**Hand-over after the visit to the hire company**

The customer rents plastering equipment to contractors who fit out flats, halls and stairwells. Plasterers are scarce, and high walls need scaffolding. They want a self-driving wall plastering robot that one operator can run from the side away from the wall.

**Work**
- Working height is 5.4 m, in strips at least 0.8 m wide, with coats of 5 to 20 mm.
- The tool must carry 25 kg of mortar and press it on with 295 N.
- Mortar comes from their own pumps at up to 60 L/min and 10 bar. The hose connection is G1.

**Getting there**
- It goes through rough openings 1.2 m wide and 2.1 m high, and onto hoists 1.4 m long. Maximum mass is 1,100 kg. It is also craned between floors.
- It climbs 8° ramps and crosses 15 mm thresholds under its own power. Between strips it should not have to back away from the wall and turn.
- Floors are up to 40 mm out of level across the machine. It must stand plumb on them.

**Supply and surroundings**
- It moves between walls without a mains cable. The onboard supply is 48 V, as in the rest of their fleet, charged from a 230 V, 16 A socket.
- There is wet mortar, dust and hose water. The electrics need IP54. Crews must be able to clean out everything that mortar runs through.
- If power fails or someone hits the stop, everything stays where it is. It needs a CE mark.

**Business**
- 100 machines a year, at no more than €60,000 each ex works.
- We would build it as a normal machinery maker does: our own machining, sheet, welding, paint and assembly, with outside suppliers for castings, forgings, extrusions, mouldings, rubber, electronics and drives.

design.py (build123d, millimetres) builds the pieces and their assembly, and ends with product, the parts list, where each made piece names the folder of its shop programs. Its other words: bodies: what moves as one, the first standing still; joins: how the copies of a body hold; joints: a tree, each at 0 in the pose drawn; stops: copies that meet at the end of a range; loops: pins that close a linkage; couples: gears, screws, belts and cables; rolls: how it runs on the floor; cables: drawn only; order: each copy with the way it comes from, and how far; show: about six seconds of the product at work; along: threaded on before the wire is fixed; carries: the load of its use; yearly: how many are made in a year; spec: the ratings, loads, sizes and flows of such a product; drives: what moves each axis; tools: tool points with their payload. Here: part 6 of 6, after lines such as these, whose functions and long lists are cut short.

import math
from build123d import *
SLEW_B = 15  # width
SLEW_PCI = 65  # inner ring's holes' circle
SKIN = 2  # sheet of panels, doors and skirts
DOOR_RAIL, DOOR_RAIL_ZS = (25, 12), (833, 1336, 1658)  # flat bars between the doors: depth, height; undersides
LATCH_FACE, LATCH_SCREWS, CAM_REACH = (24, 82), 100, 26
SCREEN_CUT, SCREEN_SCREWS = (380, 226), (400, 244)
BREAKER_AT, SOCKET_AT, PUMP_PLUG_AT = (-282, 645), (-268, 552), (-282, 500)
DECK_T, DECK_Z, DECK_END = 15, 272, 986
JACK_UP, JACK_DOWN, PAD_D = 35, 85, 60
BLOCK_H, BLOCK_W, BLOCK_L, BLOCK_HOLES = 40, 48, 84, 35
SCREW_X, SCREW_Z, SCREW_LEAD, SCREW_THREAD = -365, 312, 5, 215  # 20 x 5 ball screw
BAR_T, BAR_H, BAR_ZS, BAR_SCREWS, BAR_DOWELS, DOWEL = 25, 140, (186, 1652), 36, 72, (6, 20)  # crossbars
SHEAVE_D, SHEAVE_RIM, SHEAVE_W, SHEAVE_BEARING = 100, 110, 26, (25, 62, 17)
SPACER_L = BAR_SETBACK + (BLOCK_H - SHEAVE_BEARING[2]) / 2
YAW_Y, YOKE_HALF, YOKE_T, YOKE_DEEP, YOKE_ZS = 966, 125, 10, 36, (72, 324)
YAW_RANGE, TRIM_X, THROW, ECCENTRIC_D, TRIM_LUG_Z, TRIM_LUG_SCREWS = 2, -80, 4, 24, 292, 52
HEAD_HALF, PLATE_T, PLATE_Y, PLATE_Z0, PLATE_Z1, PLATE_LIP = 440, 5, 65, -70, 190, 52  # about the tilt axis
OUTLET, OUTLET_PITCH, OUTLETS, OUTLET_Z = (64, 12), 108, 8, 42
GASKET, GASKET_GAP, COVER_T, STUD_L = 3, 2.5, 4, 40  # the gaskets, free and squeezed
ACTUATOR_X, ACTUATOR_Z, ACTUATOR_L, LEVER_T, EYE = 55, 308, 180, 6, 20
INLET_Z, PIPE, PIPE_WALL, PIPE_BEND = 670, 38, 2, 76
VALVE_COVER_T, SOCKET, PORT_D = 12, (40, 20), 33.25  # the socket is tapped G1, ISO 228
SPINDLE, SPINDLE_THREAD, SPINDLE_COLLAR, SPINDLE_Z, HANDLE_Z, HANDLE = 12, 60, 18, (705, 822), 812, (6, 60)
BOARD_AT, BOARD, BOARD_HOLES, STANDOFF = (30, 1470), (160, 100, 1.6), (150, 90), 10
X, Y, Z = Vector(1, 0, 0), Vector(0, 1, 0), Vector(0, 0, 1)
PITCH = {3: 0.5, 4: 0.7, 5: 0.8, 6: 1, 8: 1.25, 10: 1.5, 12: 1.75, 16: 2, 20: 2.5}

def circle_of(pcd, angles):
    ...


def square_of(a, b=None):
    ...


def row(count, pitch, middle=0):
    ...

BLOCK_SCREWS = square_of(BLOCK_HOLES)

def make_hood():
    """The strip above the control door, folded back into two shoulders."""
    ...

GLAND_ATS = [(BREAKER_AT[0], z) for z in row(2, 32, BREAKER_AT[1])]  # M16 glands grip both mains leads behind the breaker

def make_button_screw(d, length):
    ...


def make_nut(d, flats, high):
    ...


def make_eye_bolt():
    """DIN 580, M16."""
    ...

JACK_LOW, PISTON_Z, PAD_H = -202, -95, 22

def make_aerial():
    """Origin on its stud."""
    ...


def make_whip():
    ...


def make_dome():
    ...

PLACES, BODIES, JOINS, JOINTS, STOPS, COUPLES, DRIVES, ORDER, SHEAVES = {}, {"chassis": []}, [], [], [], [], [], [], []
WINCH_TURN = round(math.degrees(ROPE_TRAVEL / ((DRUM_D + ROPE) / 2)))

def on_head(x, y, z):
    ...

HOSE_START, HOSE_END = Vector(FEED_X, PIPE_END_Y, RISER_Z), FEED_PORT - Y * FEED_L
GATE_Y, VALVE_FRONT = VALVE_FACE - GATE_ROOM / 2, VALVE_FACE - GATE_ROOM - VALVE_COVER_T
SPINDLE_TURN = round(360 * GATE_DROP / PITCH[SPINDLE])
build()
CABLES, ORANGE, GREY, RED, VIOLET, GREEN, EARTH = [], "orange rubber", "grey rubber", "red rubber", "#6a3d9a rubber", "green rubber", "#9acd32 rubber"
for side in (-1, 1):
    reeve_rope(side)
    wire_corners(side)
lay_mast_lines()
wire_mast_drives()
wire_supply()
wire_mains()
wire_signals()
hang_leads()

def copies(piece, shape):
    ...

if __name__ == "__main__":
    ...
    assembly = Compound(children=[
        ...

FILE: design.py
        *copies("Blue button screw M5x30", make_button_screw(5, 30)),  # Blue button screw M5x30
        *copies("Hood", make_hood()),  # Hood
        *copies("Aerial", make_aerial()),  # Aerial
        *copies("Nut M12", make_nut(12, 18, 6)),  # Nut M12
        *copies("Whip aerial", make_whip()),  # Whip aerial
        *copies("Network dome", make_dome()),  # Network dome
        *copies("Lifting eye", make_eye_bolt()),  # Lifting eye
    ])

BLUE, BLACK, ZINC, STAINLESS, ANODISED = "#52b6de paint", "#1c1d1f paint", "zinc steel", "stainless steel", "anodised aluminium"
S235, DC01, C45, S304, AL6061 = "mild steel S235", "steel DC01", "steel C45", "stainless steel 304", "aluminium 6061-T6"
POM, EPDM = "acetal (POM)", "rubber EPDM"


def made(folder, material, finish, **more):
    return {"folder": folder, "material": material, "finish": finish, **more}


def unit(name, finish, grams=None, material="steel", threads=(), **more):
    return {"bought": name, "finish": finish, "material": material, **({"grams": grams} if grams else {}), **({"threads": list(threads)} if threads else {}), **more}


def thread(d, points, along, length, male=False, pitch=None):
    return [{"male": male, "d": d, "pitch": pitch or PITCH[d], "from": Vector(p), "to": Vector(p) + along * length} for p in points]


def barrel(start, length, male=True):
    return thread(22, [(0, 0, -start)], -Z, length, male, 1.5)


ORIGIN = [(0, 0, 0)]
STUD = thread(12, ORIGIN, -Z, 14, True)
SLEWING = "bolted crossed roller bearing 55 x 120 x 15, static 29.5 kN"
WHEEL_DRIVE = "servo wheel drive 48 V 400 W with planetary hub gearbox 50:1, encoder and spring brake, IP66"
STEERING = "servo gearmotor 48 V 200 W, planetary gearbox 30:1, absolute encoder, brake, IP66"
JACK = "servo cylinder 48 V 400 W, 10:1, ball screw 25 x 5, 8 kN, stroke 120, absolute encoder, brake, wiper, IP66"
SLIDE_MOTOR = "servo motor 48 V 400 W, absolute encoder, brake, IP66"
BALL_SCREW = "ball screw and nut 20 x 5, thread 215 long, 15.2 kN"
SUPPORT = "flanged ball screw support 15, angular contact pair with lock nut"
WINCH = "servo gearmotor 48 V 1500 W, right-angle gearbox 60:1, hollow output 30, absolute encoder, brake, IP66"
FLANGE_UNIT = "flanged bearing unit UCF206, shaft 30, bolts 83 apart"
SHEAVE_UNIT = "sealed ball bearing 6305-2RS, 25 x 62 x 17, static 11.6 kN"
TRIM_MOTOR = "servo gearmotor 48 V 100 W, planetary gearbox 32:1, absolute encoder, brake, IP66"
ACTUATOR = "electric linear actuator 24 V, 1500 N, 6 mm/s, stroke 50, self-locking, end switches, potentiometer, IP66"
SCREEN = "touch panel 15.6 inch 24 V 20 W, IP65"
LATCH = "flush quarter-turn cabinet latch with detent"
HINGE = "stainless butt hinge 84 x 38"
PUSH_BUTTON = "industrial push button 22 mm, momentary, flush, 2 NO"
EMERGENCY_STOP = "emergency stop button 22 mm, 40 mm head, twist release, 2 NC"
SELECTOR = "panel selector switch 22 mm, 2 positions, maintained, 1 NO"
KEY_SWITCH = "panel key switch 22 mm, 2 positions, maintained, 2 NO"

product = {
    "name": "Wall plastering robot, 5.4 m",
    "yearly": 100,
    "pieces": {
        "Deck": made("deck", S235, BLACK),
        "Cross beam": made("cross_beam", S235, BLACK),
        "Left bay post": made("left_bay_post", S235, BLACK),
        "Right bay post": made("right_bay_post", S235, BLACK),
        "Battery tray": made("battery_tray", S235, BLACK),
        "Tray end": made("tray_end", S235, BLACK),
        "Weld nut": unit("weld nut DIN 929 M8", BLACK, threads=thread(8, ORIGIN, Z, 6.5)),
        "Side sill": made("side_sill", S235, BLACK),
        "Front sill": made("front_sill", S235, BLACK),
        "Door sill": made("door_sill", S235, BLACK),
        "Inlet plate": made("inlet_plate", S235, BLACK),
        "Bay bar": made("bay_bar", S235, BLACK),
        "Inlet niche": made("inlet_niche", S235, BLACK),
        "Bay strike": made("bay_strike", S235, BLACK),
        "Slewing outer ring": unit(SLEWING, "ground steel", 631, material="bearing steel"),
        "Slewing inner ring": unit(SLEWING, "ground steel", 369, material="bearing steel", threads=thread(5, [(u, v, SLEW_B) for u, v in circle_of(SLEW_PCI, range(0, 360, 45))], -Z, SLEW_B)),
        "Screw M5x20": {"bought": "ISO4762 M5x20", "finish": "zinc steel"},
        "Steering gear": made("steering_gear", C45, "blackened steel"),
        "Fork plate": made("fork_plate", S235, BLACK),
        "Fork cheek": made("fork_cheek", S235, BLACK),
        "Screw M5x45": {"bought": "ISO4762 M5x45", "finish": "zinc steel"},
        "Wheel drive": unit(WHEEL_DRIVE, "#26282b paint", 7200),
        "Wheel hub": unit(WHEEL_DRIVE, "blackened steel", 2900),
        "Rim": made("rim", S235, BLACK),
        "Tyre": unit("press-on polyurethane tyre on a steel band, 200 x 70 x 170", "#d9731a plastic", 1500, material="polyurethane on steel"),
        "Screw M6x20": {"bought": "ISO4762 M6x20", "finish": "zinc steel"},
        "Cable apron": made("cable_apron", EPDM, "black rubber"),
        "Inclinometer": unit("two-axis inclinometer 24 V, 0.005 degrees, CAN", ANODISED, 150, material="aluminium"),
        "Screw M5x12": {"bought": "ISO4762 M5x12", "finish": "zinc steel"},
        "Safety scanner": unit("safety laser scanner 24 V 4 W, 275 degrees, 2 m field, two safe outputs, IP65", "#26282b paint", 670, material="aluminium"),
        "Slide rail": unit("profile rail 25, 428 long", "ground steel", 1370),
        "Screw M6x25": {"bought": "ISO4762 M6x25", "finish": "zinc steel"},
        "Rail block": unit("profile rail carriage 25, standard, 26.5 kN, double wipers", "ground steel", 510, threads=thread(6, [(u, v, BLOCK_H) for u, v in BLOCK_SCREWS], -Z, 8)),
        "Slide stop": made("slide_stop", S235, ZINC),
        "Screw M8x40": {"bought": "ISO4762 M8x40", "finish": "zinc steel"},
        "Slide bracket": made("slide_bracket", S235, BLACK),
        "Screw M8x25": {"bought": "ISO4762 M8x25", "finish": "zinc steel"},
        "Screw support": unit(SUPPORT, "blackened steel", 520),
        "Screw support inner": unit(SUPPORT, "ground steel", 140, threads=thread(15, [(0, 0, -23)], Z, 10, pitch=1)),
        "Ball screw": unit(BALL_SCREW, "bright steel", 610, threads=thread(20, ORIGIN, Z, SCREW_THREAD, True, SCREW_LEAD) + thread(15, [(0, 0, -53)], Z, 16, True, 1)),
        "Ball nut": unit(BALL_SCREW, "grey steel", 338, threads=thread(20, [(0, 0, -10)], Z, 51, pitch=SCREW_LEAD)),
        "Nut plate": made("nut_plate", S235, ZINC),
        "Coupling": unit("clamp disc coupling 14 x 12, 6 N m", ANODISED, 80, material="aluminium"),
        "Slide motor": unit(SLIDE_MOTOR, "#26282b paint", 1800),
        "Slide motor shaft": unit(SLIDE_MOTOR, "ground steel", 70),
        "Screw M5x16": {"bought": "ISO4762 M5x16", "finish": "zinc steel"},
        "Mast upright": made("mast_upright", S235, BLACK),
        "Mast tie": made("mast_tie", S235, BLACK),
        "Mast head": made("mast_head", S235, BLACK),
        "Sheave cheek": made("sheave_cheek", S235, BLACK),
        "Saddle": made("saddle", S235, BLACK),
        "Right saddle": made("right_saddle", S235, BLACK),
        "Gusset": made("gusset", S235, BLACK),
        "Bearing cheek": made("bearing_cheek", S235, BLACK),
        "Gearbox cheek": made("gearbox_cheek", S235, BLACK),
        "Drum stop": made("drum_stop", S235, BLACK),
        "Load pin": unit("sheave load pin 25, 15 kN, two channels 4-20 mA, 24 V, thread M20, IP67", STAINLESS, 390, threads=thread(20, [(0, 0, 2 - SHEAVE_BEARING[2] - SPACER_L - BAR_T)], -Z, 23.5, True)),
        "Sheave axle": made("sheave_axle", C45, ZINC),
        "Sheave": made("sheave", S235, ZINC),
        "Bearing outer ring": unit(SHEAVE_UNIT, "ground steel", 140, material="bearing steel"),
        "Bearing inner ring": unit(SHEAVE_UNIT, "ground steel", 90, material="bearing steel"),
        "Sheave spacer": made("sheave_spacer", S235, ZINC),
        "Washer M20": {"bought": "ISO7089 M20", "finish": ZINC},
        "Nut M20": {"bought": "ISO4032 M20", "finish": ZINC},
        "Rope keeper": unit("slotted spring pin ISO 8752 8 x 80", ZINC),
        "Drum": made("drum", S235, ZINC),
        "Drum shaft": made("drum_shaft", C45, ZINC),
        "Key": unit("parallel key DIN 6885 A 8 x 7 x 63", "bright steel"),
        "Set screw M8x12": {"bought": "ISO4026 M8x12", "finish": "zinc steel"},
        "Flange bearing": unit(FLANGE_UNIT, "green paint", 790, material="cast iron"),
        "Flange bearing outer ring": unit(FLANGE_UNIT, "bright steel", 170, material="bearing steel 100Cr6 with rubber seals"),
        "Flange bearing inner ring": unit(FLANGE_UNIT, "bright steel", 140, material="bearing steel 100Cr6"),
        "Screw M10x30": {"bought": "ISO4762 M10x30", "finish": "zinc steel"},
        "Lift motor": unit(WINCH, "#26282b paint", 24000),
        "Lift output": unit(WINCH, "ground steel", 950),
        "Limit switch": unit("inductive limit switch 24 V, 8 mm on steel and aluminium alike (factor 1)", "#e0a010 plastic", 40, material="plastic"),
        "Screw M4x10": {"bought": "ISO4762 M4x10", "finish": "zinc steel"},
        "Steering motor": unit(STEERING, "#26282b paint", 2700),
        "Steering shaft": unit(STEERING, "ground steel", 95),
        "Pinion": made("pinion", C45, "blackened steel"),
        "Set screw M5x6": {"bought": "ISO4026 M5x6", "finish": "zinc steel"},
        "Jack": unit(JACK, "#8d9196 anodised aluminium", 8200, material="aluminium"),
        "Jack rod": unit(JACK, "chrome", 1600, threads=thread(16, [(0, 0, PAD_H - DECK_Z)], Z, 30)),
        "Jack pad": unit("swivel levelling foot 60, M16, 20 kN", ZINC, 290, threads=thread(16, [(0, 0, PAD_H)], Z, 25, True)),
        "Mast rail": unit("profile rail 25, 1688 long", "ground steel", 5415),
        "End cap": made("end_cap", S235, ZINC),
        "Buffer": made("buffer", "rubber NR", "black rubber"),
        "Stop dog": made("stop_dog", S235, ZINC),
        "Left upright": made("left_upright", AL6061, "#55585c anodised aluminium"),
        "Crossbar": made("crossbar", S235, ZINC),
        "Dowel 6x20": {"bought": "ISO2338 6x20", "finish": "bright steel"},
        "Right upright": made("right_upright", AL6061, "#55585c anodised aluminium"),
        "Screw M8x30": {"bought": "ISO4762 M8x30", "finish": "zinc steel"},
        "Screw M6x16": {"bought": "ISO4762 M6x16", "finish": "zinc steel"},
        "Hose arm": made("hose_arm", S235, ZINC),
        "Clamp spacer": unit("steel spacer 14 x 6.4 x 19", ZINC),
        "Hose clamp plate": unit("cover plate DIN 3015-1 group 6", ZINC),
        "Hose clamp": unit("pipe clamp half DIN 3015-1 group 6, 44", "black plastic", material="PA6"),
        "Screw M6x80": {"bought": "ISO4762 M6x80", "finish": "zinc steel"},
        "Conduit clamp plate": unit("cover plate DIN 3015-1 group 3", ZINC),
        "Conduit clamp": unit("pipe clamp half DIN 3015-1 group 3, 20", "black plastic", material="PA6"),
        "Screw M6x70": {"bought": "ISO4762 M6x70", "finish": "zinc steel"},
        "Carriage plate": made("carriage_plate", AL6061, ANODISED),
        "Yaw lug": made("yaw_lug", AL6061, ANODISED),
        "Screw M8x35": {"bought": "ISO4762 M8x35", "finish": "zinc steel"},
        "Rope anchor": made("rope_anchor", S235, ZINC),
        "Washer M12": {"bought": "ISO7089 M12", "finish": ZINC},
        "Screw M12x35": {"bought": "ISO4762 M12x35", "finish": "zinc steel"},
        "Junction box": unit("junction box with five M12 sockets and angled plugs, IP67", "grey plastic", 320, material="plastic"),
        "Yoke cheek": made("yoke_cheek", S235, BLACK),
        "Yoke foot": made("yoke_foot", S235, BLACK),
        "Yoke top": made("yoke_top", S235, BLACK),
        "Clevis lug": made("clevis_lug", S235, BLACK),

        "Flanged bush": unit("sintered bronze flanged bush 16 x 20 x 12", "bronze", material="sintered bronze"),
        "Yaw pin": made("yaw_pin", C45, ZINC),
        "Set screw M5x12": {"bought": "ISO4026 M5x12", "finish": "zinc steel"},
        "Trim lug": made("trim_lug", AL6061, ANODISED),
        "Trim bush": unit("bronze bush 20 x 26 x 16, ISO 4379, with graphite plugs", "bronze", material="bronze"),
        "Trim motor": unit(TRIM_MOTOR, "#26282b paint", 1000),
        "Trim shaft": unit(TRIM_MOTOR, "ground steel", 30),
        "Screw M4x20": {"bought": "ISO4762 M4x20", "finish": "zinc steel"},
        "Eccentric": made("eccentric", C45, ZINC),
        "Set screw M5x8": {"bought": "ISO4026 M5x8", "finish": "zinc steel"},
        "Forming plate": made("forming_plate", S304, STAINLESS),
        "Manifold": made("manifold", POM, "white plastic"),
        "Manifold stud": unit("weld stud ISO 13918 PT M6 x 40, A2", STAINLESS, material=S304, threads=thread(6, [(0, 0, 0.8)], Z, STUD_L - 0.8, True)),
        "Manifold gasket": made("manifold_gasket", EPDM, "black rubber"),
        "Manifold cover": made("manifold_cover", S304, STAINLESS),
        "Stainless nut M6": {"bought": "ISO4032 M6", "finish": "stainless steel", "material": "stainless steel 304"},
        "Head rib": made("head_rib", S304, STAINLESS),
        "Tilt lever": made("tilt_lever", S304, STAINLESS),
        "Scraper bar": made("scraper_bar", S304, STAINLESS),
        "Head cheek": made("head_cheek", S304, STAINLESS),
        "Feed elbow": made("feed_elbow", S304, STAINLESS),
        "Hose coupling": unit("clamp coupling for mortar hose 32 on pipe 38, 40 bar, with seal", ZINC),
        "Scraper": made("scraper", "stainless spring steel 301", STAINLESS),
        "Clamp bar": made("clamp_bar", S304, STAINLESS),
        "Stainless screw M6x16": {"bought": "ISO4762 M6x16", "finish": "stainless steel", "material": "stainless steel 304"},
        "Side dam": made("side_dam", EPDM, "black rubber"),
        "Stainless button screw M5x10": {"bought": "ISO7380 M5x10", "finish": "stainless steel", "material": "stainless steel 304"},
        "Mortar camera": unit("3D camera 24 V 4 W, IP66", "#26282b paint", 170, material="aluminium"),
        "Stainless button screw M3x6": {"bought": "ISO7380 M3x6", "finish": "stainless steel", "material": "stainless steel 304"},
        "Head receiver": unit("laser plane receiver 24 V, IP66", "black plastic", 110, material="plastic"),
        "Tilt actuator": unit(ACTUATOR, "#b8bbbf anodised aluminium", 750, material="aluminium"),
        "Tilt actuator rod": unit(ACTUATOR, STAINLESS, 150),
        "Clevis pin": unit("clevis pin 6 x 36 with groove", STAINLESS, material=S304),
        "Pin clip": {"bought": "DIN6799 5", "finish": "blackened steel"},
        "Tilt pin": made("tilt_pin", S304, STAINLESS),
        "Stainless set screw M5x12": {"bought": "ISO4026 M5x12", "finish": "stainless steel", "material": "stainless steel 304"},
        "Standpipe": made("standpipe", S304, STAINLESS),
        "Pipe flange": made("pipe_flange", S304, STAINLESS),
        "Pipe stay": made("pipe_stay", S304, STAINLESS),
        "Valve block": made("valve_block", AL6061, ANODISED),
        "Pipe seal": unit("flat seal 38 x 32 x 3, EPDM", "black rubber", material="rubber EPDM"),
        "O-ring": {"bought": "ORING 46x3", "finish": "black rubber"},
        "Valve seat": made("valve_seat", POM, "white plastic"),
        "Valve gate": made("valve_gate", S304, STAINLESS),
        "Gate nut": unit("weld nut DIN 929 M12, A2", STAINLESS, material=S304, threads=thread(SPINDLE, ORIGIN, Z, 10)),
        "Valve spindle": made("valve_spindle", "brass C360", "nickel", threads=thread(SPINDLE, [(0, 0, SPINDLE_Z[0] - INLET_Z)], Z, SPINDLE_THREAD, True)),
        "Valve handle": {"bought": "ISO2338 6x60", "finish": "stainless steel", "material": "stainless steel 304"},
        "Valve spacer": unit("spacer sleeve 12 x 6.4 x 20", STAINLESS, material=S304),
        "Valve cover": made("valve_cover", S304, STAINLESS),
        "Inlet socket": unit("weld half socket G1, ISO 228, 40 x 20", STAINLESS, material=S304, threads=thread(PORT_D, ORIGIN, Z, SOCKET[1], pitch=2.309)),
        "Valve rod": made("valve_rod", S304, STAINLESS),
        "Stainless screw M6x60": {"bought": "ISO4762 M6x60", "finish": "stainless steel", "material": "stainless steel 304"},
        "Valve bridge": made("valve_bridge", S304, STAINLESS),
        "Stainless screw M6x20": {"bought": "ISO4762 M6x20", "finish": "stainless steel", "material": "stainless steel 304"},
        "Base strip": made("base_strip", S235, BLUE),
        "Left front post": made("left_front_post", S235, BLUE),
        "Middle post": made("middle_post", S235, BLUE),
        "Rear post": made("rear_post", S235, BLUE),
        "Top rail": made("top_rail", S235, BLUE),
        "Front eye block": made("front_eye_block", S235, BLUE),
        "Rear eye block": made("rear_eye_block", S235, BLUE),
        "Cross rail": made("cross_rail", S235, BLUE),
        "Right front post": made("right_front_post", S235, BLUE),
        "Lower door rail": made("lower_door_rail", S235, BLUE),
        "Middle door rail": made("middle_door_rail", S235, BLUE),
        "Upper door rail": made("upper_door_rail", S235, BLUE),
        "Mullion": made("mullion", S235, BLUE),
        "Door strike": made("door_strike", S235, BLUE),
        "Bulkhead": made("bulkhead", "galvanised steel DX51D", ZINC),
        "Grommet": unit("rubber grommet for a 36 mm hole, 36 x 28, 4 mm panel", "black rubber", material="rubber", flexible=True),
        "Servo drive": unit("two-axis servo drive 48 V, 2 x 12 A, 30 A peak, safe torque off, brake outputs, CAN", "#26282b paint", 1300, material="aluminium"),
        "Lift drive": unit("servo drive 48 V, 40 A, 100 A peak, safe torque off, brake output, CAN", "#26282b paint", 2200, material="aluminium"),
        "Bus block": unit("fused bus distributor 48 V 160 A, 7 x 40 A and 1 x 80 A, with brake chopper", "grey plastic", 1200, material="plastic"),
        "Contactor": unit("DC contactor 48 V 150 A, coil 24 V, mirror contact", "black plastic", 450, material="plastic"),
        "Converter": unit("DC converter 48 V to 24 V 350 W with input fuse and on/off input", ANODISED, 800, material="aluminium"),
        "Safety relay": unit("safety controller 24 V, two channels, inputs for stop, scanners and load pin, four relay outputs 6 A", "#e8c21a plastic", 700, material="plastic"),
        "Fuse block": unit("fused terminal block 24 V 15 A", "grey plastic", 400, material="plastic"),
        "Controller": unit("fanless motion and vision computer 24 V 60 W", "#26282b paint", 2800, material="aluminium"),
        "Radio": unit("radio and mobile router 24 V 6 W", "#26282b paint", 320, material="aluminium"),
        "Head terminals": unit("terminal block 32 poles 48 V 10 A with shield and cable clamp", "grey plastic", 400, material="plastic"),
        "Charger": unit("battery charger 230 V to 54 V 2000 W with output fuse", ANODISED, 3800, material="aluminium"),
        "Screw M4x8": {"bought": "ISO4762 M4x8", "finish": "zinc steel"},
        "Fan": unit("fan 24 V 4 W, 120 x 25", "black plastic", 160, material="plastic"),
        "Screw M4x30": {"bought": "ISO4762 M4x30", "finish": "zinc steel"},
        "Standoff": unit("hexagon standoff M3 x 10, male and female", "brass", material="brass", threads=thread(3, ORIGIN, -Z, 5, True) + thread(3, [(0, 0, STANDOFF)], -Z, 6)),
        "IO board": made("io_board", "FR4", "green"),
        "Screw M3x6": {"bought": "ISO4762 M3x6", "finish": "zinc steel"},
        "Screw M5x10": {"bought": "ISO4762 M5x10", "finish": "zinc steel"},
        "Roof": made("roof", DC01, BLUE),
        "Small grommet": unit("rubber grommet for a 12 mm hole, 12 x 4.5, 2 mm panel", "black rubber", material="rubber", flexible=True),
        "Button screw M5x10": {"bought": "ISO7380 M5x10", "finish": "zinc steel"},
        "Screw M8x16": {"bought": "ISO4762 M8x16", "finish": "zinc steel"},
        "Slot cover": made("slot_cover", "galvanised steel DX51D", ZINC),
        "Wall sensor": unit("laser distance sensor 24 V 2 W, CAN, IP67", "#8d9196 anodised aluminium", 350, material="aluminium"),
        "Beam bracket": made("beam_bracket", S235, "#45433f paint"),
        "Top beam": made("top_beam", S235, BLUE),
        "Link guide": made("link_guide", AL6061, ANODISED),
        "Link bush": unit("wrapped bush 20 x 23 x 30, PTFE lined", "bronze", material="bronze"),
        "Link rod": made("link_rod", S304, STAINLESS),
        "Drain plug": unit("push-in rubber drain valve for a 20 mm hole, 4 mm sheet", "black rubber", material="rubber EPDM", flexible=True),
        "Battery": unit("LiFePO4 battery 48 V 80 Ah with protection, fuse and thermistor", "#26282b paint", 42000),
        "Mains inlet": unit("locking mains inlet 250 V 16 A, D-size flange, IP65", "black plastic", 25, material="plastic"),
        "Screw M3x8": {"bought": "ISO4762 M3x8", "finish": "zinc steel"},
        "Hatch magnet": unit("magnet catch 12 x 26, 10 N, stud M5", ZINC, threads=thread(5, ORIGIN, -Z, 5, True)),
        "Earth lug": unit("crimped earth lug M5, 2.5 mm2", "tin", material="copper"),
        "Spring washer M5": {"bought": "DIN137 M5", "finish": ZINC},
        "Screw M5x8": {"bought": "ISO4762 M5x8", "finish": "zinc steel"},
        "Obstacle sensor": unit("ultrasonic obstacle sensor 24 V, IP67", "#7a7660 plastic", 160, material="plastic"),
        "Button screw M5x30": {"bought": "ISO7380 M5x30", "finish": "zinc steel"},
        "Corner guard": made("corner_guard", DC01, BLACK),
        "Black button screw M5x10": {"bought": "ISO7380 M5x10", "finish": "blackened steel"},
        "Bumper": {"bought": "FOOT 10x3", "finish": "black rubber"},
        "Door magnet": unit("pot magnet door catch 25, 15 N, stud M5", ZINC, threads=thread(5, ORIGIN, -Z, 5, True)),
        "Receiver foot": made("receiver_foot", S235, BLACK),
        "Receiver post": made("receiver_post", S235, BLACK),
        "Screw M8x20": {"bought": "ISO4762 M8x20", "finish": "zinc steel"},
        "Laser receiver": unit("laser plane receiver 24 V on its arm, IP66", "#33362f paint", 1100, material="aluminium"),
        "Control door": made("control_door", DC01, BLUE),
        "Latch": unit(LATCH, "chrome", material="zinc", threads=thread(4, [(0, SKIN, z) for z in row(2, LATCH_SCREWS)], Y, 4)),
        "Latch handle": unit(LATCH, "chrome", material="zinc", threads=thread(5, [(0, DOOR_RAIL[0], 0)], -Y, 9)),
        "Blue button screw M4x6": {"bought": "ISO7380 M4x6", "finish": BLUE},
        "Screen": unit(SCREEN, "#c9dde6 anodised aluminium", 4200, material="aluminium", threads=thread(4, square_of(*SCREEN_SCREWS), Z, 5)),
        "Screen bezel": unit(SCREEN, "#0c0d0e plastic", 150, material="plastic"),
        "Screen glass": unit(SCREEN, "#383b36 plastic", 420, material="glass"),
        "Screw M4x6": {"bought": "ISO4762 M4x6", "finish": "zinc steel"},
        "Button barrel": unit(PUSH_BUTTON, "black plastic", 12, material="pa66", threads=barrel(1, 13)),
        "Start button": unit(PUSH_BUTTON, "#1f8f78 plastic", 2.5, material="pc"),
        "Button nut": unit(PUSH_BUTTON, "grey plastic", 3, material="pa66", threads=barrel(2, 5, False)),
        "Button contacts": unit(PUSH_BUTTON, "grey plastic", 19, material="pa66"),
        "Reset button": unit(PUSH_BUTTON, "#b5362a plastic", 2.5, material="pc"),
        "Stop collar": unit("legend ring for a stop button 22 mm", "#efe3a8 plastic", material="plastic"),
        "Stop barrel": unit(EMERGENCY_STOP, "black plastic", 14, material="pa6", threads=barrel(0.5, 12.5)),
        "Stop button": unit(EMERGENCY_STOP, "#cf4a2c plastic", 14, material="pa6"),
        "Stop nut": unit(EMERGENCY_STOP, "grey plastic", 4, material="pa6", threads=barrel(2, 6, False)),
        "Stop contacts": unit(EMERGENCY_STOP, "grey plastic", 28, material="pa6"),
        "Selector barrel": unit(SELECTOR, "chrome", 12, material="pa6", threads=barrel(2, 14)),
        "Selector handle": unit(SELECTOR, "black plastic", 7, material="pa6"),
        "Selector nut": unit(SELECTOR, "grey plastic", 2.5, material="pa6", threads=barrel(2, 5, False)),
        "Selector contacts": unit(SELECTOR, "grey plastic", 20, material="pa6"),
        "Key barrel": unit(KEY_SWITCH, "black plastic", 12, material="pa6", threads=barrel(2, 14)),
        "Key lock": unit(KEY_SWITCH, "chrome", 24, material="zinc alloy"),
        "Key nut": unit(KEY_SWITCH, "grey plastic", 2.5, material="pa6", threads=barrel(2, 5, False)),
        "Key contacts": unit(KEY_SWITCH, "grey plastic", 20, material="pa6"),
        "Speed knob": unit("potentiometer 22 mm with knob, 10k", "black plastic", material="plastic", threads=barrel(0, 14)),
        "Contact block": unit("ring nut with terminal block for 22 mm controls", "black plastic", material="plastic", threads=barrel(SKIN, 14, False)),
        "Remote holder": made("remote_holder", DC01, BLACK),
        "Black button screw M4x8": {"bought": "ISO7380 M4x8", "finish": "blackened steel"},
        "Nut M4": {"bought": "ISO4032 M4", "finish": ZINC},
        "Remote": unit("two-stick radio remote control 433 MHz, charged by USB", "black plastic", 260, material="plastic"),
        "Key tag": unit("key tag 28", "black plastic", material="plastic"),
        "Stylus holder": unit("self-adhesive pen holder 16 x 62", "black plastic", material="plastic"),
        "Stylus": unit("touch pen 10 x 130", "#b9bcbd plastic", material="plastic"),
        "Door washer": unit("nylon spacer washer 12 x 6.4 x 3", "white plastic", material="PA6"),
        "Door shim": unit("nylon spacer washer 12 x 6.4 x 2.5", "white plastic", material="PA6"),
        "Left door": made("left_door", DC01, BLUE),
        "Right door": made("right_door", DC01, BLUE),
        "Mains door": made("mains_door", DC01, BLUE),
        "Recess pan": made("recess_pan", DC01, BLUE),
        "Earth stud": unit("weld stud ISO 13918 PT M5 x 10", ZINC, threads=thread(5, [(0, 0, 0.8)], Z, 9.2, True)),
        "Nut M5": {"bought": "ISO4032 M5", "finish": ZINC},
        "Breaker": unit("residual-current breaker 230 V 16 A 30 mA, surface mount", "#d8d8d2 plastic", 230, material="plastic", threads=thread(16, [(0, z - BREAKER_AT[1], 0) for _, z in GLAND_ATS], Z, 10, pitch=1.5)),
        "Pump socket": unit("heavy-duty socket 6 poles with lever and cap, 24 V", "#a9adb0 paint", 170, material="aluminium"),
        "Button screw M4x10": {"bought": "ISO7380 M4x10", "finish": "zinc steel"},
        "Gland": unit("cable gland M16 x 1.5 with strain relief, IP68", "grey plastic", material="PA6", threads=thread(16, ORIGIN, -Z, 8, True, 1.5)),
        "Service socket": unit("capped service socket 22 mm, Ethernet", "#17508f plastic", material="plastic", threads=barrel(0, 14)),
        "Battery door": made("battery_door", DC01, BLACK),
        "Black button screw M4x6": {"bought": "ISO7380 M4x6", "finish": "blackened steel"},
        "Long door pin": unit("slotted spring pin ISO 8752 6 x 28", "blackened steel"),
        "Door pin": unit("slotted spring pin ISO 8752 6 x 16", "blackened steel"),
        "Latch cam": unit(LATCH, ZINC),
        "Left side panel": made("left_side_panel", DC01, BLUE),
        "Side lamp": unit("signal lamp 24 V 2 W, 22 mm", "white plastic", material="plastic", threads=barrel(0, 14)),
        "Blue button screw M5x10": {"bought": "ISO7380 M5x10", "finish": BLUE},
        "Left skirt": made("left_skirt", DC01, BLACK),
        "Right side panel": made("right_side_panel", DC01, BLUE),
        "Right skirt": made("right_skirt", DC01, BLACK),
        "Front skirt": made("front_skirt", DC01, BLACK),
        "Lower panel": made("lower_panel", DC01, BLUE),
        "Battery meter": unit("battery meter 48 V with USB outlet", "black plastic", 140, material="plastic"),
        "Black button screw M4x16": {"bought": "ISO7380 M4x16", "finish": "blackened steel"},
        "Hinge leaf": unit(HINGE, STAINLESS, material=S304),
        "Hinge flap": unit(HINGE, STAINLESS, material=S304),
        "Hatch": made("hatch", DC01, BLUE),
        "Button screw M4x8": {"bought": "ISO7380 M4x8", "finish": "zinc steel"},
        "Hatch knob": unit("knob 18 with stud M4", "black plastic", material="plastic", threads=thread(4, ORIGIN, -Z, 6, True)),
        "Panel spacer": unit("aluminium spacer 12 x 5.3 x 23", ANODISED, material="aluminium"),
        "Blue button screw M5x30": {"bought": "ISO7380 M5x30", "finish": BLUE},
        "Hood": made("hood", DC01, BLUE),
        "Aerial": unit("twin aerial 2.4 GHz on a stud base M12", "black plastic", 120, material="plastic", threads=STUD),
        "Nut M12": {"bought": "ISO4035 M12", "finish": ZINC},
        "Whip aerial": unit("whip aerial 433 MHz, stud M12", "black plastic", 45, material="plastic", threads=STUD),
        "Network dome": unit("dome aerial 4G, stud M12", "white plastic", 50, material="plastic", threads=STUD),
        "Lifting eye": unit("eye bolt DIN580 M16, 700 kg, steel C15E, zinc-plated", ZINC, threads=thread(16, ORIGIN, -Z, 27, True)),
    },
    "bodies": BODIES,
    "joins": JOINS,
    "joints": JOINTS,
    "stops": STOPS,
    "couples": COUPLES,
    "loops": [
        {"between": ["tilt rod", "tilt"], "at": (ACTUATOR_X, YAW_Y, ACTUATOR_Z - ACTUATOR_L), "axis": X},
        {"between": ["yaw", "yaw trim"], "type": "slot", "at": (TRIM_X + THROW, YAW_Y, YOKE_ZS[1] + YOKE_T / 2), "axis": Z, "along": X},
    ],
    "drives": DRIVES,
    "tools": [{"on": "Forming plate-1", "at": on_head(0, PLATE_Y, PLATE_Z0), "payload_kg": 25}],
    "rolls": {"along": Y, "wheels": [[f"wheel {k}", f"Tyre-{k}"] for k in (1, 2, 3, 4)]},
    "carries": [{"on": ["Forming plate-1"], "newtons": 250}, {"on": ["Forming plate-1"], "newtons": 295, "way": -Y}],
    # Mains: the 230 V 16 A inlet feeds the charger through the residual-current breaker; chassis, mains door, bulkhead and cabinet frame each have an earth bond.
    # 48 V, 150 A: the battery (80 Ah, fused) feeds the bus block through both contactors in series; each drive has its own fuse and lead
    #   from there. Charger (37 A) and converter hang on the battery's side of the contactors; one contact of the key turns the converter on.
    # A red lead without a black one beside it has two cores, and an orange one also those of brake and encoder
    # 48 V drives, each with brake output and encoder input in one hybrid cable: on each side the outer drive has the rear wheel and
    #   its steering, the middle one the front wheel and its steering, the inner one both jacks (400 W: 10 A, 30 A peak); the
    #   seventh has slide and yaw trim; the lift drive (1500 W: 37 A, 100 A peak) has a power and an encoder cable.
    # 24 V, 14 A: converter and fuse block, for controller, screen, radio, safety controller and I/O board. The board drives the tilt
    #   actuator (3 A), fan, lamp and pump relay, and reads buttons, the key's other contact, speed knob, the actuator's position, limit switch and obstacle sensor.
    # CAN links controller, board, drives, inclinometer, wall sensors and laser receivers, those on the head through the head terminals
    #   (trim 10 poles, actuator 6, Ethernet 4, CAN and supply 4, shields and earth 4); the camera and the service socket are on Ethernet.
    # Stop: two channels to the safety controller, which drops both contactors and the drives' safe torque off, so that the spring brakes fall.
    #   The leads from the board to tilt actuator and pump run through its contacts, and open too. It tells the board; Reset's second contact resets it.
    #   Both scanners, which watch the sides and the way to the wall, stop the wheels through it. The load pin stops the lift over 3.5 kN,
    #   and under 0.15 kN, when the ropes go slack.
    "cables": CABLES,
    "order": ORDER,
    "show": [
        {"move": {f"jack {k}": -JACK_UP for k in (1, 2, 3, 4)}, "seconds": 0.4},
        {"move": {"roll": 250}, "seconds": 0.8},
        {"move": {f"steer {k}": 90 for k in (1, 2, 3, 4)}, "seconds": 0.5},
        {"move": {f"jack {k}": 0 for k in (1, 2, 3, 4)}, "seconds": 0.4},
        {"move": {"slide": 90, "yaw trim": 20}, "seconds": 0.6},
        {"move": {"lift": WINCH_TURN, "tilt rod": 6}, "seconds": 2.5},
        {"move": {"slide": 30}, "seconds": 0.3},
        {"move": {"tilt rod": -20}, "seconds": 0.4},
        {"move": {"lift": 0, "tilt rod": 0, "yaw trim": 0}, "seconds": 1.2},
    ],
    "spec": {
        "grams": 980000, "volts": 48,
        "ip": 54,  # the cabinet's, with foam gaskets on doors and panels and mats in the vents, which are left out
        "mates": [["Inlet socket-1", "G1"]],
        "flows": [
            {"of": "mortar", "bar": 10, "in": (0, VALVE_FRONT - SOCKET[1] / 2, INLET_Z), "out": HOSE_START - Y * 20, "open": {"valve spindle": 0}, "shut": {"valve spindle": SPINDLE_TURN}, "bore": 25},
            {"of": "mortar", "bar": 2, "in": HOSE_END + Y * 20, "out": on_head(row(OUTLETS, OUTLET_PITCH)[-1], PLATE_Y - PLATE_T / 2, OUTLET_Z), "bore": 10},
        ],
    },
}
